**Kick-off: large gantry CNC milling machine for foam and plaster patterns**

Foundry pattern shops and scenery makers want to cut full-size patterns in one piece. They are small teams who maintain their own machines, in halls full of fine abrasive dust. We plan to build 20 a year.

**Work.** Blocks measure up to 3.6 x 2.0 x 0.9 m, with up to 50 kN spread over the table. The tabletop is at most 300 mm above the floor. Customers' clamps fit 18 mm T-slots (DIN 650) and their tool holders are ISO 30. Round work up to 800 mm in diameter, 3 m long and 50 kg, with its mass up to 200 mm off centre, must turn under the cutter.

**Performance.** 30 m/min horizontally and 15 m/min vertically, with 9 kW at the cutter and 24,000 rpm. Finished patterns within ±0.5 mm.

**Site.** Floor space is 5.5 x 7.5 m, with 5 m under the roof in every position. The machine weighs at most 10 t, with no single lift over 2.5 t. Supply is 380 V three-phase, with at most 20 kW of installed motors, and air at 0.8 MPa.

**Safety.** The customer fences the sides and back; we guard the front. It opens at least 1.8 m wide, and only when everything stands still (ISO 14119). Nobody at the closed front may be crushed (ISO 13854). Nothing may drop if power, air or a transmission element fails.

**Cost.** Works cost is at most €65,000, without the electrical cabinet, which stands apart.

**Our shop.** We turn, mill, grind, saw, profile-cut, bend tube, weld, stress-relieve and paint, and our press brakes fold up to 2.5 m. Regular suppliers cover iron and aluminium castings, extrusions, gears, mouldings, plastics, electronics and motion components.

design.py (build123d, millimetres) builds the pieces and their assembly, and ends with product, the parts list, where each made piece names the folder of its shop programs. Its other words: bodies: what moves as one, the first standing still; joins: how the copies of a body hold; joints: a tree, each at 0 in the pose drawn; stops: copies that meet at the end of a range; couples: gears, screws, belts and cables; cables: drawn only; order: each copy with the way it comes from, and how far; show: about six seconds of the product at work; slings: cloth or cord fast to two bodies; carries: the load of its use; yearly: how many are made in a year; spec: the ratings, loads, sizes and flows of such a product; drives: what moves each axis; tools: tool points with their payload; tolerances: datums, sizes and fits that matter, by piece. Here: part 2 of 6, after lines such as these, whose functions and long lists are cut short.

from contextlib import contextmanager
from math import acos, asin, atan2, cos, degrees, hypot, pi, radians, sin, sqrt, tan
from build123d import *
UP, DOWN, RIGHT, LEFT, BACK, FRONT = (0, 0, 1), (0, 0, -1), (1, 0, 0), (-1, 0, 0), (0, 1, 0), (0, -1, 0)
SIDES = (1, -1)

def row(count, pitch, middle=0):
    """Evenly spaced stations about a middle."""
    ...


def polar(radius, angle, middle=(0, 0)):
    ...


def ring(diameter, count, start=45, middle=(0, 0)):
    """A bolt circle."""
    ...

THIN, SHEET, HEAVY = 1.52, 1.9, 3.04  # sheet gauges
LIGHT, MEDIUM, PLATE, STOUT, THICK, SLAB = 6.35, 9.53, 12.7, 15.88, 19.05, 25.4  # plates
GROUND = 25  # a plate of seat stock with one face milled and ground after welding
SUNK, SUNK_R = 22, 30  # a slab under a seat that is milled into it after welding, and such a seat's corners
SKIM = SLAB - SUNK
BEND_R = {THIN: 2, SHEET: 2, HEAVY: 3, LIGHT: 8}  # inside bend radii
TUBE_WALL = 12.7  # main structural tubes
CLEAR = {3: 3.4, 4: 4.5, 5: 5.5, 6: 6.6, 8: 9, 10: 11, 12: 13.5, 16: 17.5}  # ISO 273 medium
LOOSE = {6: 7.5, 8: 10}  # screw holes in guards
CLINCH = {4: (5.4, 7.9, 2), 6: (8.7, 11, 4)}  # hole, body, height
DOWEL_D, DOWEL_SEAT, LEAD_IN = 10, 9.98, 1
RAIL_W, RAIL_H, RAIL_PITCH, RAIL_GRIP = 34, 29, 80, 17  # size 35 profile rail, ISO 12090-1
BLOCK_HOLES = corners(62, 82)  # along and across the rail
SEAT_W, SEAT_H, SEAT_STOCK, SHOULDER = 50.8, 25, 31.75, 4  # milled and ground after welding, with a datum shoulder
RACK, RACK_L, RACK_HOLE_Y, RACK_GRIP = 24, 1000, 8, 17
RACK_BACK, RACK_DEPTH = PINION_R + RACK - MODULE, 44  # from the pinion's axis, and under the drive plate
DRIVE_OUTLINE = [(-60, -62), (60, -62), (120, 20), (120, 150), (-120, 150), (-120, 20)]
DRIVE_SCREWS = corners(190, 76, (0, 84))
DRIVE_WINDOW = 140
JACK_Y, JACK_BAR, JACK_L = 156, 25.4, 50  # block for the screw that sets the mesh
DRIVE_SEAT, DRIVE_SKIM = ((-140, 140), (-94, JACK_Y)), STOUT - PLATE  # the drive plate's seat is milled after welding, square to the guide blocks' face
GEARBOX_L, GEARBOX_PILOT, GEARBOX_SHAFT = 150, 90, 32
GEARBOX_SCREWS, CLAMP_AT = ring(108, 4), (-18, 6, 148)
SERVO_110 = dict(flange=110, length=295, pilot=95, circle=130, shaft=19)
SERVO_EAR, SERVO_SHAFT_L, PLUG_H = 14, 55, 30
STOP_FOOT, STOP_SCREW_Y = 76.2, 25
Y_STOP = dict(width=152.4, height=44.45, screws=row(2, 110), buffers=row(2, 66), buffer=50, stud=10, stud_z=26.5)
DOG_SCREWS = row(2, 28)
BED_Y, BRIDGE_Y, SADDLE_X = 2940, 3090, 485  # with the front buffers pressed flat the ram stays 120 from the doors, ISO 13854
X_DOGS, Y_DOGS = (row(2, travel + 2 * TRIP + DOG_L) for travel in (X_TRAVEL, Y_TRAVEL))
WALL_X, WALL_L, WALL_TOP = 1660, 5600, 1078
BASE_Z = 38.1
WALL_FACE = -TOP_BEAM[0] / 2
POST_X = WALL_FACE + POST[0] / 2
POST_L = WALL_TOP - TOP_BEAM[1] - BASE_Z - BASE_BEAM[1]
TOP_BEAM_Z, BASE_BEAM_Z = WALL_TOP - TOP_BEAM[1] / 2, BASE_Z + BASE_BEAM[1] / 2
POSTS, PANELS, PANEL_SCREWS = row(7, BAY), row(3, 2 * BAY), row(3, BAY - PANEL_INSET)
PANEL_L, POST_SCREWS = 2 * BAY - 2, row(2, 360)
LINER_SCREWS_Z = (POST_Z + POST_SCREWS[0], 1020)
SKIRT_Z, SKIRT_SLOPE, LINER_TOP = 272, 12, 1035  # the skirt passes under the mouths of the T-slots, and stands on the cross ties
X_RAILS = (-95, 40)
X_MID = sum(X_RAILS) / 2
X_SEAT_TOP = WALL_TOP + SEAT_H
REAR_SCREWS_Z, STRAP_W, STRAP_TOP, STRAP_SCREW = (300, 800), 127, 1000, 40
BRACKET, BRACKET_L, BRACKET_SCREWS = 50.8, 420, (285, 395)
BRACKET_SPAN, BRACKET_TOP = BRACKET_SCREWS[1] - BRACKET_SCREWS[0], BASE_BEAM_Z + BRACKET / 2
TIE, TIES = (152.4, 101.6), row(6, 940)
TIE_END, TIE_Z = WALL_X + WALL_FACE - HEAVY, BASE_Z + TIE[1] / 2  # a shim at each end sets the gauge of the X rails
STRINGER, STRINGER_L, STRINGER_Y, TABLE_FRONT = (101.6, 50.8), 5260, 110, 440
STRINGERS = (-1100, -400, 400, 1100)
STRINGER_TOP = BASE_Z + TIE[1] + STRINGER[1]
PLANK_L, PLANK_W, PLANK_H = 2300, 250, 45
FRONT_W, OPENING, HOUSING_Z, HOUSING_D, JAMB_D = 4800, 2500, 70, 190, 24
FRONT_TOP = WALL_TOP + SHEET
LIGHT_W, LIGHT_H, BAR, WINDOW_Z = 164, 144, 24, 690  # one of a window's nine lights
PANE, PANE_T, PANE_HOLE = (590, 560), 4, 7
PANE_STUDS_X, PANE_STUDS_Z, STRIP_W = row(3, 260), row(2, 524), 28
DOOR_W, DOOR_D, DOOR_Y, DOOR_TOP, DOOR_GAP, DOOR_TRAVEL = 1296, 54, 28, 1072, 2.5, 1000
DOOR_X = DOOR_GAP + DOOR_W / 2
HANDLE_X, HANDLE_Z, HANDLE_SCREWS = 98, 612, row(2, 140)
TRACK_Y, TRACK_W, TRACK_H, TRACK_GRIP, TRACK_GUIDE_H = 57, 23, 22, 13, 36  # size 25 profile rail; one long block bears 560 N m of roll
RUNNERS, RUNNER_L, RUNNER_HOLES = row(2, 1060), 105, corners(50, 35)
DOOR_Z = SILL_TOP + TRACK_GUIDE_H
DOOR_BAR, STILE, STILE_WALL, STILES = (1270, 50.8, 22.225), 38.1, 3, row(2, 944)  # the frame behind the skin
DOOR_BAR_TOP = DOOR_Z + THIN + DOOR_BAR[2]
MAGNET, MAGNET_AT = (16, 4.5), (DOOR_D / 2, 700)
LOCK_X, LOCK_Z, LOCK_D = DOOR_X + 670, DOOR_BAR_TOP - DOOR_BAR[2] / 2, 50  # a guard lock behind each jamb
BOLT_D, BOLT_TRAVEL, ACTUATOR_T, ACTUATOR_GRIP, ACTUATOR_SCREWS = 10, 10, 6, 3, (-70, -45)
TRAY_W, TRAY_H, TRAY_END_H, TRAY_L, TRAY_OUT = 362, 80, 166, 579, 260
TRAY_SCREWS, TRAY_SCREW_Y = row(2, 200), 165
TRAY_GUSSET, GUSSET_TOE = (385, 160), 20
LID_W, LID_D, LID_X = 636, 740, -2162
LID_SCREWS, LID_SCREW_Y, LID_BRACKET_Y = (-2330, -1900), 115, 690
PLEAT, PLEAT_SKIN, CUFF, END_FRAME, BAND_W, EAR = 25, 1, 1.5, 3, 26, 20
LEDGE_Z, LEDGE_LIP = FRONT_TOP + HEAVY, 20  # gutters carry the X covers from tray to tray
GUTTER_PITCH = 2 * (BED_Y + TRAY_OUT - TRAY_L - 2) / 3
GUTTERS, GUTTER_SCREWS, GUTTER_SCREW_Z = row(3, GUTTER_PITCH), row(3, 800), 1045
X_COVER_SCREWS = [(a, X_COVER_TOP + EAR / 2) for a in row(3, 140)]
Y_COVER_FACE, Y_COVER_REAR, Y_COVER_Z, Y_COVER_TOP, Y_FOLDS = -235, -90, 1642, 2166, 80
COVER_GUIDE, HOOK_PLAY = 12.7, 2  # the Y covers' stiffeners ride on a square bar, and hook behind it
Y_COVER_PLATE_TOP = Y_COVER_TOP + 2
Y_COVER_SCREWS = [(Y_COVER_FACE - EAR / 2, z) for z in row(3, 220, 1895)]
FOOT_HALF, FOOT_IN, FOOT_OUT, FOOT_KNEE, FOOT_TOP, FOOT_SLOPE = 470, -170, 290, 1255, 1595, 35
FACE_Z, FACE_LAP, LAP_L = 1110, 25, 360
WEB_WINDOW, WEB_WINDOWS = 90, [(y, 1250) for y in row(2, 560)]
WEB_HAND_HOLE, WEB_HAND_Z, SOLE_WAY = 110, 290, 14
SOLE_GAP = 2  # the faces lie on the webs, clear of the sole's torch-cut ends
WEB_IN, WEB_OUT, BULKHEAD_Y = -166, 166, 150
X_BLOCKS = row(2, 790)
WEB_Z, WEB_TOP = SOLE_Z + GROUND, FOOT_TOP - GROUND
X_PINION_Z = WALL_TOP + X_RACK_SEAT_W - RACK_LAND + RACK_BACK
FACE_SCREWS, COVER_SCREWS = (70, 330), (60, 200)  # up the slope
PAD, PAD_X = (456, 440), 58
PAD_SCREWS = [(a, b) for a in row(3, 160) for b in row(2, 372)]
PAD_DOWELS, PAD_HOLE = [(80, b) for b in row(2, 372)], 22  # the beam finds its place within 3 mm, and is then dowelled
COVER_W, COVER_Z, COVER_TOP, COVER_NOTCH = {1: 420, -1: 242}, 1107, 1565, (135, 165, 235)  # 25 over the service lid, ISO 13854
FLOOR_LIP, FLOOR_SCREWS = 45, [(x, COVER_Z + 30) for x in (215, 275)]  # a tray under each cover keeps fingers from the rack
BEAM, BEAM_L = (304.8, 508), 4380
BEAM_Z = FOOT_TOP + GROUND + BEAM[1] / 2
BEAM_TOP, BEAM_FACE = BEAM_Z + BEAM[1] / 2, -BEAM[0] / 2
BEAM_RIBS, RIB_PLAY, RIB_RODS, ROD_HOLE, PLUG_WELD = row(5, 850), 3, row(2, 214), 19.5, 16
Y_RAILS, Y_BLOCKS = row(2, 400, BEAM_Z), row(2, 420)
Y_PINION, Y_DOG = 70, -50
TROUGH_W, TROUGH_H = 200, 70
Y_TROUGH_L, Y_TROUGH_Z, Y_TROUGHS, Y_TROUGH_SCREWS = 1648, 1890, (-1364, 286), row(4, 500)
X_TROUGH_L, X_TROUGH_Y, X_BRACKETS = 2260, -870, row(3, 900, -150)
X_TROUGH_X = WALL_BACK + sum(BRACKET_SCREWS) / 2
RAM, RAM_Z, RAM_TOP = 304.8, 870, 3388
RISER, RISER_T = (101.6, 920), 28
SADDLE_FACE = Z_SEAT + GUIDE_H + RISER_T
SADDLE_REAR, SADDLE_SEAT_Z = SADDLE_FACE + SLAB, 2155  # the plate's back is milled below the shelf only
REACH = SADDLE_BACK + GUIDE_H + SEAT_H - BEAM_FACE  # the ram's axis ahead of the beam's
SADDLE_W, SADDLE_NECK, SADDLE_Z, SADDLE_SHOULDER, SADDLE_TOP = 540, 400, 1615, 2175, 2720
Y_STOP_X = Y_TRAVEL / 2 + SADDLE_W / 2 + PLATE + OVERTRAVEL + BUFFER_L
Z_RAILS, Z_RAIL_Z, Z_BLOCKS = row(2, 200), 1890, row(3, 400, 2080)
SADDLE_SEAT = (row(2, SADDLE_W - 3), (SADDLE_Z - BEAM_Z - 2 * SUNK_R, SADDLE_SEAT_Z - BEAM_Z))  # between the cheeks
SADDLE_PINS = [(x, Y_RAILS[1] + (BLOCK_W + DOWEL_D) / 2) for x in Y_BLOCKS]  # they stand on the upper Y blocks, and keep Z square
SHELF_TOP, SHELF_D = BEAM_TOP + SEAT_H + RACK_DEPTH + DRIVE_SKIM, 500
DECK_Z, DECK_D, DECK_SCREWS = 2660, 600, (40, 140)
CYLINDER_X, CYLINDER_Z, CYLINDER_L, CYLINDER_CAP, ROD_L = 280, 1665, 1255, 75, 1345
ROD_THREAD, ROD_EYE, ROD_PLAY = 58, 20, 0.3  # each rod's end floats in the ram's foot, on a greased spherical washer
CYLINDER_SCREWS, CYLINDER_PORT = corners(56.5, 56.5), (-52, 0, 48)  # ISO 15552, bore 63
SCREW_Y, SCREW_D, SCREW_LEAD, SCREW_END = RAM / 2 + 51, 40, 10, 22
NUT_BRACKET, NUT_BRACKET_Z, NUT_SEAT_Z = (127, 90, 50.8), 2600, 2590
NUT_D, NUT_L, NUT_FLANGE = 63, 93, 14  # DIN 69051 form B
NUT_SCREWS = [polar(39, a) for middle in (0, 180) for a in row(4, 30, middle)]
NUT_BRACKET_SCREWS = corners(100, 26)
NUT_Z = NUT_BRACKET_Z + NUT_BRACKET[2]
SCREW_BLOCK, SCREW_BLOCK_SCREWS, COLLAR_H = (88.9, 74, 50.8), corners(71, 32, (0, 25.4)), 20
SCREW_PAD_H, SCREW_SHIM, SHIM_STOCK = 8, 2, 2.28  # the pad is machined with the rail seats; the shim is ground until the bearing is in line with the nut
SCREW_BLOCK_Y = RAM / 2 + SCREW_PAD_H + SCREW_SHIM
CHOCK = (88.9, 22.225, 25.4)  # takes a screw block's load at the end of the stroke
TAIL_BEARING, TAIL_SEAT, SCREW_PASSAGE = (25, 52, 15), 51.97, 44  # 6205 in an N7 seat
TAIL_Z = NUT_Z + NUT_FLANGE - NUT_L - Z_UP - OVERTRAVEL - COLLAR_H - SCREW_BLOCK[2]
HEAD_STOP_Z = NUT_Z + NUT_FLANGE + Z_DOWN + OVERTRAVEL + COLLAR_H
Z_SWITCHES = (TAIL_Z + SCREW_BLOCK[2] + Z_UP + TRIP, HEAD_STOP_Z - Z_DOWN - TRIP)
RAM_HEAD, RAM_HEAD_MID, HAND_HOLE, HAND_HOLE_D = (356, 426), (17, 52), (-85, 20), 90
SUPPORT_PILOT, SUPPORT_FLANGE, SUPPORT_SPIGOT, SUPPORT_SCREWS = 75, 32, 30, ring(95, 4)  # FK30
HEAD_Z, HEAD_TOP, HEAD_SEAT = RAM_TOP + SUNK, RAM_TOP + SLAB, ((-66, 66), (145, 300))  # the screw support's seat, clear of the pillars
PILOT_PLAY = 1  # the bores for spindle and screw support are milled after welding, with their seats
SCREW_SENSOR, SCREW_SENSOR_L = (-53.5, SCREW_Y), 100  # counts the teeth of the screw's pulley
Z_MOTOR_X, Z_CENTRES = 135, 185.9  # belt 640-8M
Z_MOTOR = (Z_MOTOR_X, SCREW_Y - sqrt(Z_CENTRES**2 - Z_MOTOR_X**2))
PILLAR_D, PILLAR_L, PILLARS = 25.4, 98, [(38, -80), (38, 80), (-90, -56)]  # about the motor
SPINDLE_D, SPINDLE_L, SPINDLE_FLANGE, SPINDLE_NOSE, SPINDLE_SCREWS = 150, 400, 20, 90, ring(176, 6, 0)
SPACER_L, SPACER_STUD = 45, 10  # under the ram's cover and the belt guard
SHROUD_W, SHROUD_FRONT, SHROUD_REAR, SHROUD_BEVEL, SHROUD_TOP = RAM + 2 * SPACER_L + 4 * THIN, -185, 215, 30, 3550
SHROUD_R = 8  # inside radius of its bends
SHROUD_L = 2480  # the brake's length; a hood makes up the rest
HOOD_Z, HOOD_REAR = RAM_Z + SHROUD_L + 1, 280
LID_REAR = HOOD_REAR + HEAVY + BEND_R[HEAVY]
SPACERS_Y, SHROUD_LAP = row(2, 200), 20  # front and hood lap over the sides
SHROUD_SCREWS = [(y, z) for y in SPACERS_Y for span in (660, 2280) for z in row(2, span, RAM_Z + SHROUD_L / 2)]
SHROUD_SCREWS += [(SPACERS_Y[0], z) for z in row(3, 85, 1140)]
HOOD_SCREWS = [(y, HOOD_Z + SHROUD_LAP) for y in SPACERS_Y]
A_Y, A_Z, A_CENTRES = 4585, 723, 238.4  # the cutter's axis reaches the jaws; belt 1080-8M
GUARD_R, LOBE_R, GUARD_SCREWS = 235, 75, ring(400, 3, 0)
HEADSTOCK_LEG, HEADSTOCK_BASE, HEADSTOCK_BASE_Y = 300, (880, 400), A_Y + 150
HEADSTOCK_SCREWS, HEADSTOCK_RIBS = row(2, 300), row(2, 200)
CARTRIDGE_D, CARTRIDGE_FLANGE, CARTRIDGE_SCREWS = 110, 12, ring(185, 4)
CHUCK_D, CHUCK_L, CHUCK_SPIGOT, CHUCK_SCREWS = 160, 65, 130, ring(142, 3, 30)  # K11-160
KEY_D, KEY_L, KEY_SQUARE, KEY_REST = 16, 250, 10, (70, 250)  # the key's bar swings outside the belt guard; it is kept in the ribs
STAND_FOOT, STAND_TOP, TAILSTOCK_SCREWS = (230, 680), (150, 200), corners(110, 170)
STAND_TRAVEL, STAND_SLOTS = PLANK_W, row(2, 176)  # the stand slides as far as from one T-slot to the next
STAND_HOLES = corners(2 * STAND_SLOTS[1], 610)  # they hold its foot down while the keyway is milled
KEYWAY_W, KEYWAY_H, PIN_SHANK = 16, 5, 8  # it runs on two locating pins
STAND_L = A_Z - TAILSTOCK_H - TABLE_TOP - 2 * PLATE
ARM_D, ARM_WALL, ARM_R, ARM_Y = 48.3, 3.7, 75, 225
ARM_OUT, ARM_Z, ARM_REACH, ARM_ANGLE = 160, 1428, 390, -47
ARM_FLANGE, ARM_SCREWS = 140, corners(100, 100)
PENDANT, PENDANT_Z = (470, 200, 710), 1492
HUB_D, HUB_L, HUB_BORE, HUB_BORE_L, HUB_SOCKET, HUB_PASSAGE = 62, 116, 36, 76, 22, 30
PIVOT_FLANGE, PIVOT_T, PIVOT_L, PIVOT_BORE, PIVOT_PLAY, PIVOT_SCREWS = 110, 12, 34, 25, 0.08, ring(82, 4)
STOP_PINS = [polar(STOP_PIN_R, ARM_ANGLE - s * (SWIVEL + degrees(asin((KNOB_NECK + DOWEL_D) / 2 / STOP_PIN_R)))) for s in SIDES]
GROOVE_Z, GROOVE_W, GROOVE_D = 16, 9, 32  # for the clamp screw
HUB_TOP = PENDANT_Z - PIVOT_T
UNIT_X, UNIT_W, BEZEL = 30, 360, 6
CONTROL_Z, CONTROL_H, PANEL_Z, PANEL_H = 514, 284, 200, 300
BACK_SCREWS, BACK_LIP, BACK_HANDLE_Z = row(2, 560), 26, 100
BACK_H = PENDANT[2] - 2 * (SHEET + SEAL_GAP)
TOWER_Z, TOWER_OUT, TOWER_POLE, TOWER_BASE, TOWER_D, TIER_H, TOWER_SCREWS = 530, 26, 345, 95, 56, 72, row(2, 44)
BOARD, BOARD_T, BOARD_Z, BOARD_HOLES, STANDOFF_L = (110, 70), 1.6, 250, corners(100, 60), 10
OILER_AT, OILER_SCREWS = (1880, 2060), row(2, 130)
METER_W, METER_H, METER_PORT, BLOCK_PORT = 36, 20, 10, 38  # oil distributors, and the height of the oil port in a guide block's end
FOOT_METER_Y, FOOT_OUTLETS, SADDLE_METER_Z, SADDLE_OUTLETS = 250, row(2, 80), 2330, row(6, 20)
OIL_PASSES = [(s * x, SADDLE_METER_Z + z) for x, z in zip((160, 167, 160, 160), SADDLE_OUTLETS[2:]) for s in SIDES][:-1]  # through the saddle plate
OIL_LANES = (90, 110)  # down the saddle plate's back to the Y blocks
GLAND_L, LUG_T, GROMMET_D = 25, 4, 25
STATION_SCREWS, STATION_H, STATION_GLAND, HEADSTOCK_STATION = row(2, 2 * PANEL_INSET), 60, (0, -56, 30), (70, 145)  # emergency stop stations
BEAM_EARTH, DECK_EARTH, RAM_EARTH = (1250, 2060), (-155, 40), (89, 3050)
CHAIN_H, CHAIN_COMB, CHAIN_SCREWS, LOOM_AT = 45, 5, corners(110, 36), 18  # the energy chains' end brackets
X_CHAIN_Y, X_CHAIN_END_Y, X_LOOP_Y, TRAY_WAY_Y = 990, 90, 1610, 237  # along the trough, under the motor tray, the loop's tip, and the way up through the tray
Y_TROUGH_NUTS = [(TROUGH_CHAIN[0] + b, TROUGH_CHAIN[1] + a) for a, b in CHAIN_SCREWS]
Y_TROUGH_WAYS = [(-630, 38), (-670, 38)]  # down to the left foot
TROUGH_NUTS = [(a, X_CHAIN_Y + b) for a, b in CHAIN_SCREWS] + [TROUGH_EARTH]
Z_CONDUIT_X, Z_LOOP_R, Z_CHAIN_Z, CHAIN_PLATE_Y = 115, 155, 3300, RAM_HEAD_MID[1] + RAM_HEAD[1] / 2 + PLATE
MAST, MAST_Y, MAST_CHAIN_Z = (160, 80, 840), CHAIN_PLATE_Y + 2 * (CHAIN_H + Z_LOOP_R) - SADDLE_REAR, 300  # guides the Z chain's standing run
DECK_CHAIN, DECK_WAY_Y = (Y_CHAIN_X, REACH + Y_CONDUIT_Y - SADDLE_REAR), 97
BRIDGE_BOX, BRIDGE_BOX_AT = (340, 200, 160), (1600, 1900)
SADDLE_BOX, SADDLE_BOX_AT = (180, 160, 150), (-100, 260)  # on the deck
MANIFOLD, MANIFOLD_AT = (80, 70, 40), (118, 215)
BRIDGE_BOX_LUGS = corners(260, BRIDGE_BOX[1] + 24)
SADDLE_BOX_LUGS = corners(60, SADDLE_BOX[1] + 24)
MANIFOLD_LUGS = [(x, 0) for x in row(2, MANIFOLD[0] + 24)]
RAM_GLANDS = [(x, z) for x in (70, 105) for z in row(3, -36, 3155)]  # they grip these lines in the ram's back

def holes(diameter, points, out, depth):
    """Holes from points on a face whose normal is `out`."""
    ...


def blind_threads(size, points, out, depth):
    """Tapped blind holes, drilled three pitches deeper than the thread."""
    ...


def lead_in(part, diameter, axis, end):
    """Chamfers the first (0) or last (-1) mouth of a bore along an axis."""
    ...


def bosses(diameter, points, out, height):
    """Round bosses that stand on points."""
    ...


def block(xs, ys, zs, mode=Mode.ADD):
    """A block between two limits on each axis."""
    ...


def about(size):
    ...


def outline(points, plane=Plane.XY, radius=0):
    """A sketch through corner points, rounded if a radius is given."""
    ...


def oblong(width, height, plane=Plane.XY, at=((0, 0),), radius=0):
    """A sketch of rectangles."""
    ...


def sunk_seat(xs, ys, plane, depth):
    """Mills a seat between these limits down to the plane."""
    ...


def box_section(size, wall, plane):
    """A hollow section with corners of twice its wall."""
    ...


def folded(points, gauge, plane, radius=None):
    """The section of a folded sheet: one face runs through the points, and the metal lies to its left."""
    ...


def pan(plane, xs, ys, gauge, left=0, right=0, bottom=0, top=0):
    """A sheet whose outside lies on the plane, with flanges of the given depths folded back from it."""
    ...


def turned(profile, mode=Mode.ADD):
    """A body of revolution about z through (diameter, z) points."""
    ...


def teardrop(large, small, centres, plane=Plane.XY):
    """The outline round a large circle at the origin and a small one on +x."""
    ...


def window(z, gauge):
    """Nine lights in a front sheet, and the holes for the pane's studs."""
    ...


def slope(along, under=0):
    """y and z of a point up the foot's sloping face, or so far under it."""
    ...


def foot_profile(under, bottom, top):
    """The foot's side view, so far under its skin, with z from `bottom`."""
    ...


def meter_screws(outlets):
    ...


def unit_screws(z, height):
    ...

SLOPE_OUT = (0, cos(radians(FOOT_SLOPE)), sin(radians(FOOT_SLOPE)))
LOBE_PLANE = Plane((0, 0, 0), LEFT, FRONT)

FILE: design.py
def door(side):
    with BuildPart() as leaf:
        pan(Plane.XZ, about(DOOR_W), (0, DOOR_TOP - DOOR_Z), THIN, left=DOOR_D, right=DOOR_D, bottom=DOOR_D, top=DOOR_D)
        window(WINDOW_Z - DOOR_Z, THIN)
        holes(CLEAR[6], [(side * (HANDLE_X - DOOR_X), 0, HANDLE_Z - DOOR_Z + z) for z in HANDLE_SCREWS], FRONT, THIN)
        holes(LOOSE[6], [(x + a, TRACK_Y - DOOR_Y + b, 0) for x in RUNNERS for a, b in RUNNER_HOLES], DOWN, THIN)
        if side > 0:
            holes(CLEAR[4], [(-DOOR_W / 2, *MAGNET_AT)], LEFT, THIN)
    return leaf.part


def make_right_door():
    return door(1)


def make_left_door():
    return door(-1)


def make_door_bar():
    with BuildPart() as bar:
        length, width, height = DOOR_BAR
        extrude(oblong(length, width), height)
        holes(CLEAR[6], [(x + a, b, 0) for x in RUNNERS for a, b in RUNNER_HOLES], DOWN, height)
        blind_threads(5, [(s * (LOCK_X - DOOR_X + x), width / 2, height / 2) for s in SIDES for x in ACTUATOR_SCREWS], BACK, 12)
    return bar.part


def make_door_stile():
    with BuildPart() as stile:
        extrude(box_section((STILE, STILE), STILE_WALL, Plane.XY), DOOR_TOP - THIN - DOOR_BAR_TOP)
    return stile.part


def make_window_pane():
    with BuildPart() as pane:
        extrude(oblong(*PANE, radius=10), PANE_T)
        holes(PANE_HOLE, [(a, b, PANE_T) for a in PANE_STUDS_X for b in PANE_STUDS_Z], UP, PANE_T)  # room to grow
    return pane.part


def make_glazing_strip():
    with BuildPart() as strip:
        extrude(oblong(PANE[0], STRIP_W, radius=4), SHEET)
        holes(CLEAR[4], [(a, 0, SHEET) for a in PANE_STUDS_X], UP, SHEET)
    return strip.part


def make_wall_liner():
    with BuildPart() as liner:
        leg = STRINGERS[-1] + STRINGER[0] / 2 + 1 + HEAVY - WALL_X - WALL_FACE
        section = [(leg, BASE_Z + TIE[1] - SKIRT_Z), (leg, leg * tan(radians(SKIRT_SLOPE))), (0, 0), (0, LINER_TOP - SKIRT_Z)]
        extrude(folded(section, HEAVY, Plane.XZ), PANEL_L / 2, both=True)
        holes(LOOSE[6], [(0, y, z - SKIRT_Z) for y in PANEL_SCREWS for z in LINER_SCREWS_Z], RIGHT, HEAVY)
    return liner.part


def make_cover_gutter():
    with BuildPart() as gutter:
        lip = TRAY_W / 2 - HEAVY + WALL_FACE
        extrude(folded([(lip, LEDGE_LIP), (lip, 0), (0, 0), (0, LINER_TOP + 0.5 - LEDGE_Z)], HEAVY, Plane.XZ), GUTTER_PITCH / 2 - 0.5, both=True)
        holes(LOOSE[6], [(0, y, GUTTER_SCREW_Z - LEDGE_Z) for y in GUTTER_SCREWS], LEFT, HEAVY)
    return gutter.part


def make_side_panel():
    with BuildPart() as panel:
        extrude(folded([(20, POST_L / 2 - 4), (0, POST_L / 2 - 4), (0, 4 - POST_L / 2), (20, 4 - POST_L / 2)], THIN, Plane.XZ), PANEL_L / 2, both=True)
        holes(LOOSE[6], [(0, y, z) for y in PANEL_SCREWS for z in POST_SCREWS], LEFT, THIN)
    return panel.part


def rear_panel(side):
    with BuildPart() as panel:
        top, lip = FRONT_TOP - HOUSING_Z, HOUSING_D - (BED_Y - WALL_L / 2) + LIGHT
        section = [(25, 0), (0, 0), (0, top - SHEET), (-lip, top - SHEET)]
        extrude(folded(section[::-1], SHEET, Plane.YZ.offset(side)), side * (WALL_X - WALL_FACE - 1))
        holes(LOOSE[6], [(side * x, 0, z - HOUSING_Z) for x in (STRAP_SCREW, WALL_X + POST_X) for z in REAR_SCREWS_Z], FRONT, SHEET)
        holes(LOOSE[8], [(side * (WALL_X + x), HOUSING_D - TRAY_SCREW_Y - lip, top) for x in TRAY_SCREWS], UP, SHEET)
    return panel.part


def make_right_rear_panel():
    return rear_panel(1)


def make_left_rear_panel():
    return rear_panel(-1)


def make_rear_strap():
    """Joins the rear panels, and stays them to the last cross tie."""
    with BuildPart() as strap:
        foot, knee = TIES[-1] + (TIE[0] - WALL_L) / 2, TIE[1] / 2
        extrude(folded([(foot, -knee / 2), (foot, knee), (0, knee), (0, STRAP_TOP - TIE_Z)], LIGHT, Plane.YZ), STRAP_W / 2, both=True)
        holes(6, [(s * STRAP_SCREW, 0, z - TIE_Z) for s in SIDES for z in REAR_SCREWS_Z], BACK, LIGHT)
        holes(LOOSE[6], [(s * STRAP_SCREW, foot, 0) for s in SIDES], BACK, LIGHT)
    return strap.part


def make_cover_tray():
    """Carries the folded way cover beyond the wall's end; y runs inward from its end wall."""
    with BuildPart() as tray:
        pan(Plane((0, 0, 0), LEFT, DOWN), about(TRAY_W), (0, TRAY_L), HEAVY, left=TRAY_H, right=TRAY_H, bottom=TRAY_END_H)
        holes(LOOSE[8], [(x, TRAY_OUT + TRAY_SCREW_Y, 0) for x in TRAY_SCREWS], DOWN, HEAVY)
    return tray.part


def make_tray_doubler():
    """Gives the way cover's screws their thread, behind the tray's plain end."""
    with BuildPart() as doubler:
        extrude(oblong(TRAY_W - 10, TRAY_END_H - 7, Plane.XZ, [(0, (TRAY_END_H + 7) / 2)], 4), -LIGHT)
        holes(5, [(a, 0, z - FRONT_TOP) for a, z in X_COVER_SCREWS], FRONT, LIGHT)
    return doubler.part


def make_tray_gusset():
    """Props a rear tray, which has no housing under it, against the wall's end."""
    with BuildPart() as gusset:
        length, depth = TRAY_GUSSET
        extrude(outline([(0, 0), (length, 0), (length, -GUSSET_TOE), (GUSSET_TOE, -depth), (0, -depth)], Plane.YZ, 4), HEAVY / 2, both=True)
    return gusset.part


def make_service_lid():
    with BuildPart() as lid:
        pan(Plane.XY.offset(SHEET), about(LID_W), (0, LID_D), SHEET, left=16, top=16)
        # It only rests on the inner spacer: a screw head there would come within 25 of the motor cover
        on_bracket = [(WALL_FACE - WALL_X - x - LID_X, LID_BRACKET_Y, 0) for x in BRACKET_SCREWS[1:]]
        holes(LOOSE[6], on_bracket + [(x - LID_X, LID_SCREW_Y, 0) for x in LID_SCREWS], DOWN, SHEET)
    return lid.part


def trough_section(gauge, plane):
    return folded([(-TROUGH_W / 2, TROUGH_H), (-TROUGH_W / 2, 0), (TROUGH_W / 2, 0), (TROUGH_W / 2, TROUGH_H)], gauge, plane)


def make_x_trough():
    with BuildPart() as trough:
        extrude(trough_section(HEAVY, Plane.XZ), X_TROUGH_L / 2, both=True)
        holes(LOOSE[6], [(x, y, 0) for x in about(BRACKET_SPAN) for y in X_BRACKETS], DOWN, HEAVY)
        holes(CLINCH[6][0], [(*p, 0) for p in TROUGH_NUTS], DOWN, HEAVY)
    return trough.part


def make_y_trough():
    with BuildPart() as trough:
        extrude(folded([(0, TROUGH_H + 40), (0, 0), (TROUGH_W, 0), (TROUGH_W, TROUGH_H)], HEAVY, Plane.YZ), Y_TROUGH_L / 2, both=True)
        holes(LOOSE[6], [(x, 0, TROUGH_H + 20) for x in Y_TROUGH_SCREWS], FRONT, HEAVY)
        holes(CLINCH[6][0], [(*p, 0) for p in Y_TROUGH_NUTS], DOWN, HEAVY)
        holes(GROMMET_D, [(*p, 0) for p in Y_TROUGH_WAYS], DOWN, HEAVY)
    return trough.part


# ================================================================ bridge
def make_foot_sole():
    with BuildPart() as sole:
        extrude(oblong(WEB_OUT - WEB_IN, 2 * (FOOT_HALF - LIGHT - SOLE_GAP)), GROUND)
        extrude(oblong(DRIVE_WINDOW, DRIVE_WINDOW, at=[(WEB_OUT, 0)], radius=15), GROUND, mode=Mode.SUBTRACT)
        holes(CLEAR[10], [(x + b, y + a, 0) for x in X_RAILS for y in X_BLOCKS for a, b in BLOCK_HOLES], DOWN, GROUND)
        holes(12, [(X_MID, 0, 0)], DOWN, GROUND)  # M12 x 1 for the overtravel switch
        holes(SOLE_WAY, [(x, FOOT_METER_Y + y, 0) for x in X_RAILS for y in FOOT_OUTLETS], DOWN, GROUND)  # oil lines
        holes(6, [(X_MID, FOOT_METER_Y + y, 0) for y in meter_screws(FOOT_OUTLETS)], DOWN, GROUND)
    return sole.part


def foot_web(thickness):
    extrude(outline(foot_profile(LIGHT, WEB_Z, WEB_TOP), Plane.YZ.offset(-PLATE / 2), 9), thickness)
    for s in SIDES:
        blind_threads(6, [(0, s * y, z - WEB_Z) for y, z in (slope(a, LIGHT) for a in FACE_SCREWS)], (0, s * SLOPE_OUT[1], SLOPE_OUT[2]), 12)


def make_inner_web():
    with BuildPart() as web:
        foot_web(PLATE)
        holes(WEB_WINDOW, [(PLATE / 2, y, z - WEB_Z) for y, z in WEB_WINDOWS], RIGHT, PLATE)  # to the oil lines
    return web.part


def make_outer_web():
    with BuildPart() as web:
        foot_web(STOUT)
        axis = X_PINION_Z - WEB_Z
        sunk_seat(*DRIVE_SEAT, Plane((PLATE / 2, 0, axis), BACK, RIGHT), DRIVE_SKIM)
        extrude(oblong(DRIVE_WINDOW, DRIVE_WINDOW, Plane.YZ, [(0, axis)], 15), PLATE, both=True, mode=Mode.SUBTRACT)
        holes(10, [(PLATE / 2, a, axis + b) for a, b in DRIVE_SCREWS], RIGHT, PLATE)
        holes(WEB_HAND_HOLE, [(-PLATE / 2, 0, WEB_HAND_Z)], LEFT, STOUT)
    return web.part


def make_foot_bulkhead():
    with BuildPart() as bulkhead:
        extrude(oblong(WEB_OUT - WEB_IN - 2 * PLATE, WEB_TOP - WEB_Z, Plane.XZ, radius=20), PLATE / 2, both=True)
        holes(150, [(0, PLATE / 2, 0)], BACK, PLATE)
    return bulkhead.part


def pad(hole, dowel):
    with BuildPart() as plate:
        extrude(oblong(*PAD, radius=4), GROUND)
        holes(hole, [(*p, GROUND) for p in PAD_SCREWS], UP, GROUND)
        holes(dowel, [(*p, GROUND) for p in PAD_DOWELS], UP, GROUND)
    return plate.part


def make_foot_top():
    return pad(16, DOWEL_SEAT)


def make_beam_pad():
    return pad(PAD_HOLE, DOWEL_D)


def foot_face(end):
    with BuildPart() as face:
        section = [(end * (y - FOOT_HALF), z) for y, z in foot_profile(0, FACE_Z, FOOT_TOP)[:3]]
        extrude(folded(section[::end], LIGHT, Plane.YZ.offset(FOOT_IN)), FOOT_OUT + FACE_LAP - FOOT_IN)
        out = (0, end * SLOPE_OUT[1], SLOPE_OUT[2])
        for size, xs, stations in ((LOOSE[6], (WEB_IN + PLATE / 2, WEB_OUT - PLATE / 2), FACE_SCREWS), (6, [FOOT_OUT + FACE_LAP / 2], COVER_SCREWS)):
            holes(size, [(x, end * (y - FOOT_HALF), z - FACE_Z) for x in xs for y, z in map(slope, stations)], out, LIGHT)
        holes(5, [(a, 0, z - FACE_Z) for a, z in X_COVER_SCREWS], (0, end, 0), LIGHT)
        holes(6, [(x, 0, z - FACE_Z) for x, z in FLOOR_SCREWS], (0, end, 0), LIGHT)
        for x, top in [*((x, X_SEAT_TOP + RAIL_H) for x in X_RAILS), (WEB_OUT - RACK_DEPTH, X_PINION_Z - RACK_BACK + RACK)]:  # passes the rails and the rack
            block((x - 30, x + 30), about(3 * LIGHT), (0, top + 5 - FACE_Z), Mode.SUBTRACT)
        corner = [slope(along, under) for along, under in ((LAP_L, -20), (LAP_L, 20), (2 * LAP_L, 20), (2 * LAP_L, -20))]  # above the motor cover
        extrude(outline([(end * (y - FOOT_HALF), z - FACE_Z) for y, z in corner], Plane.YZ.offset(FOOT_OUT - 2)), 2 * FACE_LAP, mode=Mode.SUBTRACT)
    return face.part


def make_foot_face_a():
    return foot_face(1)


def make_foot_face_b():
    return foot_face(-1)


def motor_cover(side):
    with BuildPart() as cover:
        extrude(folded(foot_profile(0, COVER_Z, COVER_TOP)[::-1], THIN, Plane.YZ), COVER_W[side])
        depth, near, far = COVER_NOTCH
        notch = [(near, COVER_TOP + 50), slope(far, -150), slope(far, 150), (near, COVER_TOP - 50)]  # cable way
        extrude(outline([(side * y, z - COVER_Z) for y, z in notch], Plane.YZ), depth, mode=Mode.SUBTRACT)
        for s in SIDES:
            spots = [(FACE_LAP / 2, s * y, z - COVER_Z) for y, z in (slope(a, -THIN) for a in COVER_SCREWS)]
            holes(LOOSE[6], spots, (0, s * SLOPE_OUT[1], SLOPE_OUT[2]), THIN)
    return cover.part


def make_right_motor_cover():
    return motor_cover(1)


def make_left_motor_cover():
    return motor_cover(-1)


def make_motor_cover_end():
    with BuildPart() as end:
        extrude(outline(foot_profile(-THIN, COVER_Z, COVER_TOP + THIN), Plane.YZ, BEND_R[THIN] + THIN), THIN)
        with BuildSketch(Plane.YZ):  # cooling slots
            with Locations((0, 260)), GridLocations(130, 24, 3, 6):
                SlotOverall(110, 8)
        extrude(amount=THIN, mode=Mode.SUBTRACT)
    return end.part


def motor_tray(side, inner):
    pan(Plane((0, 0, 0), RIGHT, DOWN), (inner, FOOT_OUT + COVER_W[side] - 1), about(2 * (FOOT_HALF - LIGHT)), HEAVY, right=25, bottom=FLOOR_LIP, top=FLOOR_LIP)
    for s in SIDES:
        holes(LOOSE[6], [(x, s * (FOOT_HALF - LIGHT), z - COVER_Z) for x, z in FLOOR_SCREWS], (0, s, 0), HEAVY)


def make_left_motor_tray():
    with BuildPart() as tray:
        motor_tray(-1, WEB_OUT + 2)
    return tray.part


def make_right_motor_tray():
    """It draws the X chain along, and is stiffened by a skirt outside the gutter."""
    with BuildPart() as tray:
        skirt, bend = TRAY_W / 2 + 5 + HEAVY, BEND_R[HEAVY] + HEAVY
        motor_tray(1, skirt + 10)
        extrude(folded([(skirt, -FLOOR_LIP), (skirt, 0), (skirt + 20, 0)], HEAVY, Plane.XZ), FOOT_HALF - LIGHT - 2 * bend, both=True)
        holes(CLINCH[6][0], [(X_TROUGH_X + a, X_CHAIN_END_Y + b, 0) for a, b in CHAIN_SCREWS], DOWN, HEAVY)
        holes(90, [(X_TROUGH_X, TRAY_WAY_Y, 0)], DOWN, HEAVY)
    return tray.part


def make_bridge_beam():
    with BuildPart() as beam:
        extrude(box_section(BEAM, TUBE_WALL, Plane.YZ), BEAM_L / 2, both=True)
        for s in SIDES:  # the ribs are plug-welded through these; the filling is left out
            holes(PLUG_WELD, [(x, s * BEAM[0] / 2, z) for x in BEAM_RIBS for z in row(3, 150)], (0, s, 0), TUBE_WALL)
            holes(PLUG_WELD, [(x, y, s * BEAM[1] / 2) for x in BEAM_RIBS for y in row(2, 160)], (0, 0, s), TUBE_WALL)
        holes(12, [(s * (Y_STOP_X + STOP_SCREW_Y), BEAM_FACE, a) for a in Y_STOP["screws"] for s in SIDES], FRONT, TUBE_WALL)
        holes(6, [(x, Y_DOG + y, BEAM[1] / 2) for x in Y_DOGS for y in DOG_SCREWS], UP, TUBE_WALL)
        holes(6, [(x + a, -BEAM_FACE, Y_TROUGH_Z + TROUGH_H + 20 - BEAM_Z) for x in Y_TROUGHS for a in Y_TROUGH_SCREWS], BACK, TUBE_WALL)
        holes(6, [(OILER_AT[0] + a, -BEAM_FACE, OILER_AT[1] - BEAM_Z) for a in OILER_SCREWS], BACK, TUBE_WALL)
        holes(6, [(BEAM_EARTH[0], -BEAM_FACE, BEAM_EARTH[1] - BEAM_Z)], BACK, TUBE_WALL)
        holes(6, [(BRIDGE_BOX_AT[0] + a, -BEAM_FACE, BRIDGE_BOX_AT[1] + b - BEAM_Z) for a, b in BRIDGE_BOX_LUGS], BACK, TUBE_WALL)
    return beam.part


def make_beam_rib():
    """A diaphragm, cut to the tube's measured bore. The five are welded on two rods, and slide in as one ladder."""
    with BuildPart() as rib:
        width, height = (size - 2 * TUBE_WALL - RIB_PLAY for size in BEAM)
        extrude(oblong(width, height, Plane.YZ, radius=25), THICK / 2, both=True)
        extrude(oblong(150, 340, Plane.YZ, radius=60), THICK, both=True, mode=Mode.SUBTRACT)
        holes(30, [(THICK / 2, 0, z) for z in about(height)], RIGHT, THICK)  # clears the tube's seam
        holes(ROD_HOLE, [(THICK / 2, y, 0) for y in RIB_RODS], RIGHT, THICK)
    return rib.part


def make_rib_rod():
    with BuildPart() as rod:
        bosses(THICK, [(1 - BEAM_L / 2, 0, 0)], RIGHT, BEAM_L - 2)
    return rod.part


def make_cover_guide():
    with BuildPart() as guide:
        extrude(oblong(BEAM_L - 2, COVER_GUIDE), COVER_GUIDE)
    return guide.part


def make_beam_end_plate():
    with BuildPart() as plate:
        front, rear, bottom, top = Y_COVER_FACE - EAR, 10 - BEAM_FACE, -10 - BEAM[1] / 2, Y_COVER_PLATE_TOP - BEAM_Z
        extrude(outline([(front, bottom), (rear, bottom), (rear, top), (front, top)], Plane.YZ, 10), PLATE / 2, both=True)
        holes(5, [(PLATE / 2, y, z - BEAM_Z) for y, z in Y_COVER_SCREWS], RIGHT, PLATE)
    return plate.part


def make_drive_plate():
    with BuildPart() as plate:
        extrude(outline(DRIVE_OUTLINE, radius=10), THICK)
        holes(GEARBOX_PILOT, [(0, 0, THICK)], UP, THICK)
        lead_in(plate, GEARBOX_PILOT, Axis.Z, -1)
        holes(CLEAR[8], [(*p, THICK) for p in GEARBOX_SCREWS], UP, THICK)
        holes(14, [(*p, THICK) for p in DRIVE_SCREWS], UP, THICK)  # 2 mm each way to set the mesh
    return plate.part


def make_jack_block():
    with BuildPart() as jack:
        extrude(oblong(JACK_L, JACK_BAR, at=[(0, JACK_BAR / 2)]), JACK_BAR)
        holes(10, [(0, 0, JACK_BAR / 2)], FRONT, JACK_BAR)
    return jack.part


# ================================================================ saddle
def saddle_outline():
    half = [(SADDLE_W / 2, SADDLE_Z), (SADDLE_W / 2, SADDLE_SHOULDER), (SADDLE_NECK / 2, SADDLE_SHOULDER), (SADDLE_NECK / 2, SADDLE_TOP)]
    return outline([(s * x, z - BEAM_Z) for s in SIDES for x, z in half[::s]], Plane.XZ, 12)

def make_saddle_plate():
    with BuildPart() as plate:
        extrude(saddle_outline(), -SLAB)
        sunk_seat(*SADDLE_SEAT, Plane.XZ.offset(-SUNK), -SKIM)  # for the Y blocks
        block(about(SADDLE_W), (0, SKIM), (NUT_SEAT_Z - BEAM_Z, SADDLE_TOP - BEAM_Z), Mode.SUBTRACT)  # milled and ground for the nut's bracket, with the risers
        y_blocks = [(x + a, z + b) for x in Y_BLOCKS for z in Y_RAILS for a, b in BLOCK_HOLES]
        z_blocks = [(x + b, z + a) for x in Z_RAILS for z in Z_BLOCKS for a, b in BLOCK_HOLES]
        bracket = [(a, NUT_Z - NUT_BRACKET[2] / 2 + b) for a, b in NUT_BRACKET_SCREWS]
        holes(CLEAR[10], [(x, 0, z - BEAM_Z) for x, z in y_blocks + z_blocks + bracket], FRONT, SLAB)
        holes(DOWEL_SEAT, [(x, 0, z - BEAM_Z) for x, z in SADDLE_PINS], FRONT, SLAB)
        holes(12, [(0, 0, z - BEAM_Z) for z in Z_SWITCHES], FRONT, SLAB)  # M12 x 1 for the overtravel switches
        holes(10, [(x, 0, z - BEAM_Z) for x, z in OIL_PASSES], FRONT, SLAB)
        holes(6, [(0, 0, SADDLE_METER_Z + z - BEAM_Z) for z in meter_screws(SADDLE_OUTLETS)], FRONT, SLAB)
    return plate.part


def make_block_riser():
    with BuildPart() as riser:
        extrude(oblong(*RISER, Plane.XZ), -RISER_T)
        holes(CLEAR[10], [(b, 0, z + a - Z_BLOCKS[1]) for z in Z_BLOCKS for a, b in BLOCK_HOLES], FRONT, RISER_T)
    return riser.part


def make_saddle_cheek():
    """Carries a balance cylinder, takes the way cover and meets the buffer; y from the beam's middle."""
    with BuildPart() as cheek:
        face, rails, tongue, top = SADDLE_FACE - REACH, BEAM_FACE - SEAT_H - RAIL_H - 4, BEAM_FACE - 8, Y_COVER_PLATE_TOP
        over_guide = BEAM_TOP + COVER_GUIDE + 5
        edge = [(50 - REACH, CYLINDER_Z), (face, CYLINDER_Z), (face, SADDLE_Z), (rails, SADDLE_Z), (rails, BEAM_Z - 100), (tongue, BEAM_Z - 100),
                (tongue, BEAM_Z + 100), (rails, BEAM_Z + 100), (rails, over_guide), (Y_COVER_REAR, over_guide), (Y_COVER_REAR, top),
                (face - 25, top), (50 - REACH, CYLINDER_Z + 60)]
        extrude(outline([(y, z - BEAM_Z) for y, z in edge], Plane.YZ), PLATE / 2, both=True)
        holes(5, [(PLATE / 2, y, z - BEAM_Z) for y, z in Y_COVER_SCREWS], RIGHT, PLATE)
    return cheek.part


def make_cylinder_seat():
    with BuildPart() as seat:
        extrude(outline([(-40, -42), (40, -42), (40, 60), (32, SADDLE_FACE - 12), (-32, SADDLE_FACE - 12), (-40, 60)], radius=4), -THICK)
        holes(47, [(0, 0, 0)], UP, THICK)
        holes(CLEAR[8], [(*p, 0) for p in CYLINDER_SCREWS], UP, THICK)
    return seat.part


def make_saddle_shelf():
    """About the Y pinion's axis."""
    with BuildPart() as shelf:
        extrude(oblong(SADDLE_NECK, SHELF_D, at=[(0, SADDLE_REAR + SHELF_D / 2 - REACH - Y_PINION)], radius=4), -STOUT)
        sunk_seat(*DRIVE_SEAT, Plane.XY.offset(-DRIVE_SKIM), DRIVE_SKIM)
        extrude(oblong(DRIVE_WINDOW, DRIVE_WINDOW, radius=15), -STOUT, mode=Mode.SUBTRACT)
        holes(10, [(*p, 0) for p in DRIVE_SCREWS], UP, STOUT)
        holes(12, [(0, Y_DOG - Y_PINION, 0)], UP, STOUT)  # M12 x 1 for the overtravel switch
        ways = [(x, SADDLE_REAR - REACH - Y_PINION) for x in about(sum(OIL_LANES))]  # for the oil lines
        extrude(oblong(44, 4 * METER_PORT, at=ways, radius=7), -STOUT, mode=Mode.SUBTRACT)
    return shelf.part


def make_saddle_gusset():
    with BuildPart() as gusset:
        top = DECK_Z - SHELF_TOP
        extrude(outline([(0, 0), (SHELF_D - 10, 0), (SHELF_D - 10, 40), (300, top), (0, top)], Plane.YZ, 10), PLATE / 2, both=True)
        holes(220, [(PLATE / 2, 190, 210)], RIGHT, PLATE)
        blind_threads(6, [(0, y, top) for y in DECK_SCREWS], UP, 12)
    return gusset.part


def make_saddle_deck():
    with BuildPart() as deck:
        extrude(oblong(SADDLE_NECK, DECK_D - 20, at=[(0, DECK_D / 2 + 10)], radius=10), LIGHT)
        holes(LOOSE[6], [(x, y, 0) for x in about(SADDLE_NECK - 3 * PLATE) for y in DECK_SCREWS], DOWN, LIGHT)
        for (x, y), lugs in ((SADDLE_BOX_AT, SADDLE_BOX_LUGS), (MANIFOLD_AT, MANIFOLD_LUGS), (DECK_CHAIN, [p[::-1] for p in CHAIN_SCREWS])):
            holes(6, [(x + a, y + b, 0) for a, b in lugs], DOWN, LIGHT)
        extrude(oblong(290, 50, at=[(25, DECK_WAY_Y)], radius=12), LIGHT, mode=Mode.SUBTRACT)  # cable way
        holes(6, [(*DECK_EARTH, 0)], DOWN, LIGHT)
    return deck.part


def make_chain_mast():
    with BuildPart() as mast:
        width, depth, height = MAST
        extrude(folded([(width / 2, -depth), (width / 2, 0), (-width / 2, 0), (-width / 2, -depth)][::-1], HEAVY, Plane.XY), height)
        holes(CLINCH[6][0], [(a, 0, MAST_CHAIN_Z + b) for a, b in CHAIN_SCREWS], FRONT, HEAVY)
    return mast.part


def make_nut_bracket():
    with BuildPart() as bracket:
        width, depth, height = NUT_BRACKET
        back = SADDLE_FACE + SKIM - SCREW_Y
        extrude(oblong(width, depth, at=[(0, back - depth / 2)]), -height)
        holes(NUT_D, [(0, 0, 0)], UP, height)
        lead_in(bracket, NUT_D, Axis.Z, -1)
        blind_threads(8, [(*p, 0) for p in NUT_SCREWS], UP, 19)
        blind_threads(10, [(a, back, b - height / 2) for a, b in NUT_BRACKET_SCREWS], BACK, 21)
    return bracket.part


# ================================================================ ram
def make_ram_tube():
    with BuildPart() as tube:
        extrude(box_section((RAM, RAM), TUBE_WALL, Plane.XY), RAM_TOP - RAM_Z)
        holes(8, [(x, RAM / 2, z + b - RAM_Z) for x, b in SCREW_BLOCK_SCREWS for z in (TAIL_Z, HEAD_STOP_Z)], BACK, TUBE_WALL)
        holes(20, [(x, RAM / 2, z - RAM_Z) for x, z in RAM_GLANDS], BACK, TUBE_WALL)  # M20 x 1.5
        holes(6, [(RAM_EARTH[0], RAM / 2, RAM_EARTH[1] - RAM_Z)], BACK, TUBE_WALL)
        for s in SIDES:
            holes(6, [(s * RAM / 2, y, z - RAM_Z) for y, z in SHROUD_SCREWS + HOOD_SCREWS], (s, 0, 0), TUBE_WALL)
    return tube.part


def make_ram_foot():
    """The spindle's flange, with an arm to each balance rod."""
    with BuildPart() as foot:
        edge, arm = RAM / 2 + 10, CYLINDER_X + 16
        half = [(edge, -edge), (edge, -70), (arm, -28), (arm, 28), (edge, 70), (edge, edge)]
        extrude(outline([(s * x, s * y) for s in SIDES for x, y in half], radius=14), GROUND)
        holes(SPINDLE_D + PILOT_PLAY, [(0, 0, 0)], DOWN, GROUND)
        holes(10, [(*p, 0) for p in SPINDLE_SCREWS], DOWN, GROUND)
        holes(ROD_EYE, [(s * CYLINDER_X, 0, 0) for s in SIDES], DOWN, GROUND)
    return foot.part


def make_ram_head():
    with BuildPart() as head:
        extrude(oblong(*RAM_HEAD, at=[RAM_HEAD_MID], radius=25), SLAB)
        sunk_seat(*HEAD_SEAT, Plane.XY.offset(SUNK), SKIM)
        holes(SUPPORT_PILOT + PILOT_PLAY, [(0, SCREW_Y, 0)], DOWN, SLAB)
        holes(10, [(a, SCREW_Y + b, 0) for a, b in SUPPORT_SCREWS], DOWN, SLAB)
        holes(12, [(*SCREW_SENSOR, 0)], DOWN, SLAB)  # M12 x 1
        holes(HAND_HOLE_D, [(*HAND_HOLE, 0)], DOWN, SLAB)
    return head.part


def make_chain_plate():
    """Hangs from the head's rear edge, and takes the Z chain below the hood."""
    with BuildPart() as plate:
        top = RAM_TOP + 20 - Z_CHAIN_Z
        extrude(outline([(-70, -40), (70, -40), (70, top), (-70, top)], Plane.XZ, 8), PLATE)
        holes(6, [(a, 0, b) for a, b in CHAIN_SCREWS], BACK, PLATE)
    return plate.part


def screw_packing(thickness):
    with BuildPart() as packing:
        extrude(oblong(SCREW_BLOCK[0], SCREW_BLOCK[2]), -thickness)
        holes(CLEAR[8], [(x, z - SCREW_BLOCK[2] / 2, 0) for x, z in SCREW_BLOCK_SCREWS], UP, thickness)
    return packing.part


def make_screw_pad():
    return screw_packing(SCREW_PAD_H)


def make_fitting_shim():
    return screw_packing(SCREW_SHIM)


def make_screw_block():
    """Carries the screw's tail bearing below, and the buffer above."""
    with BuildPart() as support:
        width, depth, height = SCREW_BLOCK
        base = SCREW_BLOCK_Y - SCREW_Y
        extrude(oblong(width, depth, at=[(0, base + depth / 2)]), height)
        holes(SCREW_PASSAGE, [(0, 0, 0)], DOWN, height)
        holes(TAIL_SEAT, [(0, 0, 0)], DOWN, TAIL_BEARING[2])
        lead_in(support, TAIL_SEAT, Axis.Z, 0)
        holes(CLEAR[8], [(x, base, z) for x, z in SCREW_BLOCK_SCREWS], FRONT, depth)
    return support.part


def make_ram_chock():
    with BuildPart() as chock:
        block(about(CHOCK[0]), (0, CHOCK[1]), (0, CHOCK[2]))
    return chock.part


def make_motor_pillar():
    with BuildPart() as pillar:
        bosses(PILLAR_D, [(0, 0, 0)], UP, PILLAR_L)
        blind_threads(10, [(0, 0, PILLAR_L)], UP, 18)
    return pillar.part


def make_z_motor_plate():
    with BuildPart() as plate:
        extrude(outline([(-112, -102), (62, -102), (62, 102), (-60, 102), (-112, -30)], radius=10), THICK)
        holes(SERVO_110["pilot"], [(0, 0, THICK)], UP, THICK)
        lead_in(plate, SERVO_110["pilot"], Axis.Z, -1)
        holes(8, [(*p, THICK) for p in ring(SERVO_110["circle"], 4)], UP, THICK)
        holes(14, [(*p, THICK) for p in PILLARS], UP, THICK)  # 2 mm each way to tension the belt
    return plate.part


def shroud(bottom, length, rear, screws):
    with BuildPart() as cover:
        half = [(SHROUD_W / 2 - SHROUD_BEVEL, SHROUD_FRONT), (SHROUD_W / 2, SHROUD_FRONT + SHROUD_BEVEL), (SHROUD_W / 2, rear)]
        extrude(folded([(-x, y) for x, y in half[::-1]] + half, THIN, Plane.XY, SHROUD_R), length)
        for s in SIDES:
            holes(LOOSE[6], [(s * SHROUD_W / 2, y, z - bottom) for y, z in screws], (s, 0, 0), THIN)
    return cover.part


def make_ram_cover():
    return shroud(RAM_Z, SHROUD_L, SPACERS_Y[0] + SHROUD_LAP, SHROUD_SCREWS)


def make_ram_side():
    with BuildPart() as side:
        block(about(THIN), (SPACERS_Y[0] - SHROUD_LAP, SHROUD_REAR), (0, HOOD_Z + 2 * SHROUD_LAP - RAM_Z))
        holes(LOOSE[6], [(THIN / 2, y, z - RAM_Z) for y, z in SHROUD_SCREWS + HOOD_SCREWS], RIGHT, THIN)
    return side.part


def make_ram_hood():
    return shroud(HOOD_Z, SHROUD_TOP - HEAVY - HOOD_Z, HOOD_REAR, HOOD_SCREWS)


def make_hood_lid():
    with BuildPart() as lid:
        extrude(folded([(LID_REAR, HOOD_Z - SHROUD_TOP), (LID_REAR, 0), (SHROUD_FRONT, 0)], HEAVY, Plane.YZ), SHROUD_W / 2, both=True)
        chamfer(lid.edges().filter_by(Axis.Z).group_by(Axis.Y)[0], SHROUD_BEVEL)
        extrude(oblong(SERVO_110["flange"] + 8, SERVO_110["flange"] + 8, at=[Z_MOTOR], radius=4), -HEAVY, mode=Mode.SUBTRACT)
        extrude(oblong(2 * PLUG_H + 10, 36, at=[(Z_MOTOR_X - SERVO_110["flange"] / 2, Z_MOTOR[1])], radius=4), -HEAVY, mode=Mode.SUBTRACT)  # passes the sockets
    return lid.part


# ================================================================ rotary headstock
def make_headstock_base():
    with BuildPart() as base:
        extrude(oblong(*HEADSTOCK_BASE, radius=15), THICK)
        holes(LOOSE[8], [(x, y, 0) for x in STRINGERS[1:3] for y in HEADSTOCK_SCREWS], DOWN, THICK)
    return base.part


def make_headstock_plate():
    with BuildPart() as plate:
        extrude(teardrop(GUARD_R, LOBE_R, A_CENTRES, LOBE_PLANE), PLATE)
        block(about(HEADSTOCK_LEG), (-PLATE, 0), (STRINGER_TOP + THICK - A_Z, 0))
        holes(CARTRIDGE_D, [(0, 0, 0)], BACK, PLATE)
        lead_in(plate, CARTRIDGE_D, Axis.Y, 0)
        holes(128, [(-A_CENTRES, 0, 0)], BACK, PLATE)
        holes(8, [(a, 0, b) for a, b in CARTRIDGE_SCREWS], BACK, PLATE)
        holes(6, [(a, 0, b) for a, b in GUARD_SCREWS], BACK, PLATE)
        holes(10, [(b - A_CENTRES, 0, a) for a, b in DRIVE_SCREWS], BACK, PLATE)
        holes(6, [(HEADSTOCK_STATION[0] + a, 0, HEADSTOCK_STATION[1]) for a in STATION_SCREWS], BACK, PLATE)
    return plate.part


def make_headstock_rib():
    with BuildPart() as gusset:
        extrude(outline([(0, 0), (320, 0), (320, 30), (30, 350), (0, 350)], Plane.YZ, 8), PLATE / 2, both=True)
        holes(KEY_D + 2, [(PLATE / 2, *KEY_REST)], RIGHT, PLATE)
    return gusset.part


def make_stand_foot():
    with BuildPart() as foot:
        extrude(oblong(*STAND_FOOT, radius=12), PLATE)
        with BuildSketch():  # the clamp screws end the travel
            with Locations(*[(x, 0) for x in STAND_SLOTS]):
                SlotOverall(PLANK_W + STAND_TRAVEL + 8, 13, rotation=90)
        extrude(amount=PLATE, mode=Mode.SUBTRACT)
        block(about(KEYWAY_W), about(STAND_FOOT[1]), (0, KEYWAY_H), Mode.SUBTRACT)
        holes(CLEAR[6], [(*p, 0) for p in STAND_HOLES], DOWN, PLATE)
    return foot.part


def make_stand_column():
    with BuildPart() as column:
        extrude(box_section(TIE[::-1], LIGHT, Plane.XY), STAND_L)
    return column.part


def make_stand_top():
    with BuildPart() as top:
        extrude(oblong(*STAND_TOP, radius=10), PLATE)
        holes(8, [(*p, 0) for p in TAILSTOCK_SCREWS], DOWN, PLATE)
    return top.part


def make_belt_guard_face():
    with BuildPart() as face:
        extrude(teardrop(GUARD_R, LOBE_R, A_CENTRES, LOBE_PLANE), THIN)
        holes(CHUCK_D + 6, [(0, 0, 0)], BACK, THIN)
        holes(LOOSE[6], [(a, 0, b) for a, b in GUARD_SCREWS], BACK, THIN)
    return face.part


def make_belt_guard_rim():
    with BuildPart() as rim:
        extrude(teardrop(GUARD_R, LOBE_R, A_CENTRES, LOBE_PLANE), 1 - SPACER_L)
        extrude(teardrop(GUARD_R - THIN, LOBE_R - THIN, A_CENTRES, LOBE_PLANE), -SPACER_L, mode=Mode.SUBTRACT)
        flank = rim.faces().filter_by(GeomType.PLANE).sort_by(Axis.Z)[0]
        with Locations(Plane(flank.center(), BACK, flank.normal_at())):  # the seam lies in the lower flank
            Box(2 * SPACER_L, 0.4, 4 * THIN, mode=Mode.SUBTRACT)
    return rim.part


# ================================================================ pendant
def make_pendant_arm():
    with BuildPart() as arm:
        rise = ARM_Z - TOP_BEAM_Z
        with BuildLine():
            FilletPolyline((0, 0, 0), (ARM_OUT, 0, 0), (ARM_OUT, 0, rise), (*polar(ARM_REACH - HUB_SOCKET, ARM_ANGLE, (ARM_OUT, 0)), rise), radius=ARM_R)
        with BuildSketch(Plane.YZ):
            Circle(ARM_D / 2)
            Circle(ARM_D / 2 - ARM_WALL, mode=Mode.SUBTRACT)
        sweep()
    return arm.part


def make_arm_flange():
    with BuildPart() as flange:
        extrude(oblong(ARM_FLANGE, ARM_FLANGE, Plane.YZ, radius=12), -PLATE)
        holes(32, [(0, 0, 0)], RIGHT, PLATE)
        holes(CLEAR[10], [(0, *p) for p in ARM_SCREWS], RIGHT, PLATE)
    return flange.part


def make_swivel_hub():
    with BuildPart() as hub:
        turned([(HUB_BORE, 0), (HUB_D, 0), (HUB_D, -HUB_L), (PIVOT_BORE, -HUB_L), (PIVOT_BORE, -HUB_BORE_L), (HUB_BORE, -HUB_BORE_L)])
        chamfer(hub.edges().filter_by(GeomType.CIRCLE).group_by(Axis.Z)[-1], 1)
        socket = (-HUB_D / 2, 0, ARM_Z - HUB_TOP)
        holes(ARM_D + 0.4, [socket], LEFT, HUB_D / 2 - HUB_SOCKET)
        holes(HUB_PASSAGE, [socket], LEFT, HUB_D / 2)
        holes(8, [(HUB_D / 2, 0, -GROOVE_Z)], RIGHT, HUB_D / 2)
    return hub.part


def make_swivel_pivot():
    with BuildPart() as pivot:
        d, upper, lower = HUB_BORE - PIVOT_PLAY, GROOVE_W / 2 - GROOVE_Z, -GROOVE_W / 2 - GROOVE_Z
        turned([(PIVOT_BORE, PIVOT_T), (PIVOT_FLANGE, PIVOT_T), (PIVOT_FLANGE, 0), (d, 0), (d, upper), (GROOVE_D, upper), (GROOVE_D, lower),
                (d, lower), (d, 1 - PIVOT_L), (d - 2, -PIVOT_L), (PIVOT_BORE, -PIVOT_L)])
        holes(CLEAR[6], [(*p, PIVOT_T) for p in PIVOT_SCREWS], UP, PIVOT_T)
        holes(DOWEL_SEAT, [(*p, PIVOT_T) for p in STOP_PINS], UP, PIVOT_T)
    return pivot.part


def make_pendant_case():
    # Its four corners are welded shut against dust; the beads are left out
    with BuildPart() as case:
        width, depth, height = PENDANT
        front = Plane.XZ.offset(depth / 2)
        pan(front, about(width), (0, height), SHEET, left=depth, right=depth, bottom=depth, top=depth)
        for z, high in ((CONTROL_Z, CONTROL_H), (PANEL_Z, PANEL_H)):
            extrude(oblong(UNIT_W - 32, high - 32, front, [(UNIT_X, z)], 3), -SHEET, mode=Mode.SUBTRACT)
            holes(CLINCH[4][0], [(a, -depth / 2, b) for a, b in unit_screws(z, high)], FRONT, SHEET)
        holes(CLEAR[6], [(*p, 0) for p in PIVOT_SCREWS], DOWN, SHEET)
        holes(30, [(0, 0, 0)], DOWN, SHEET)
        for s in SIDES:
            holes(5, [(s * width / 2, depth / 2 - 16, height / 2 + z) for z in BACK_SCREWS], (s, 0, 0), SHEET)
        holes(CLINCH[4][0], [(-width / 2, y, TOWER_Z) for y in TOWER_SCREWS], LEFT, SHEET)
        holes(12, [(-width / 2, 0, TOWER_Z)], LEFT, SHEET)
    return case.part


def make_pendant_floor():
    with BuildPart() as floor:
        extrude(oblong(PENDANT[0] - 2 * SHEET, PENDANT[1] - 60, radius=5), LIGHT)
        holes(6, [(*p, 0) for p in PIVOT_SCREWS], DOWN, LIGHT)
        holes(20, [(0, 0, 0)], DOWN, LIGHT)  # M20 x 1.5 for the cable's gland
    return floor.part


def make_pendant_back():
    with BuildPart() as back:
        width = PENDANT[0] - 2 * SHEET
        pan(Plane((0, 0, 0), LEFT, BACK), about(width), about(BACK_H), THIN, left=BACK_LIP, right=BACK_LIP, bottom=BACK_LIP, top=BACK_LIP)
        for s in SIDES:
            holes(CLINCH[4][0], [(s * width / 2, -16, z) for z in BACK_SCREWS], (s, 0, 0), THIN)
        holes(4.2, [(a, 0, BOARD_Z - PENDANT[2] / 2 + b) for a, b in BOARD_HOLES], BACK, THIN)
        holes(CLEAR[6], [(0, 0, BACK_HANDLE_Z + z) for z in HANDLE_SCREWS], BACK, THIN)
    return back.part


def make_lamp_board():
    with BuildPart() as board:
        extrude(oblong(*BOARD), BOARD_T)
        holes(3.2, [(*p, 0) for p in BOARD_HOLES], DOWN, BOARD_T)
    return board.part
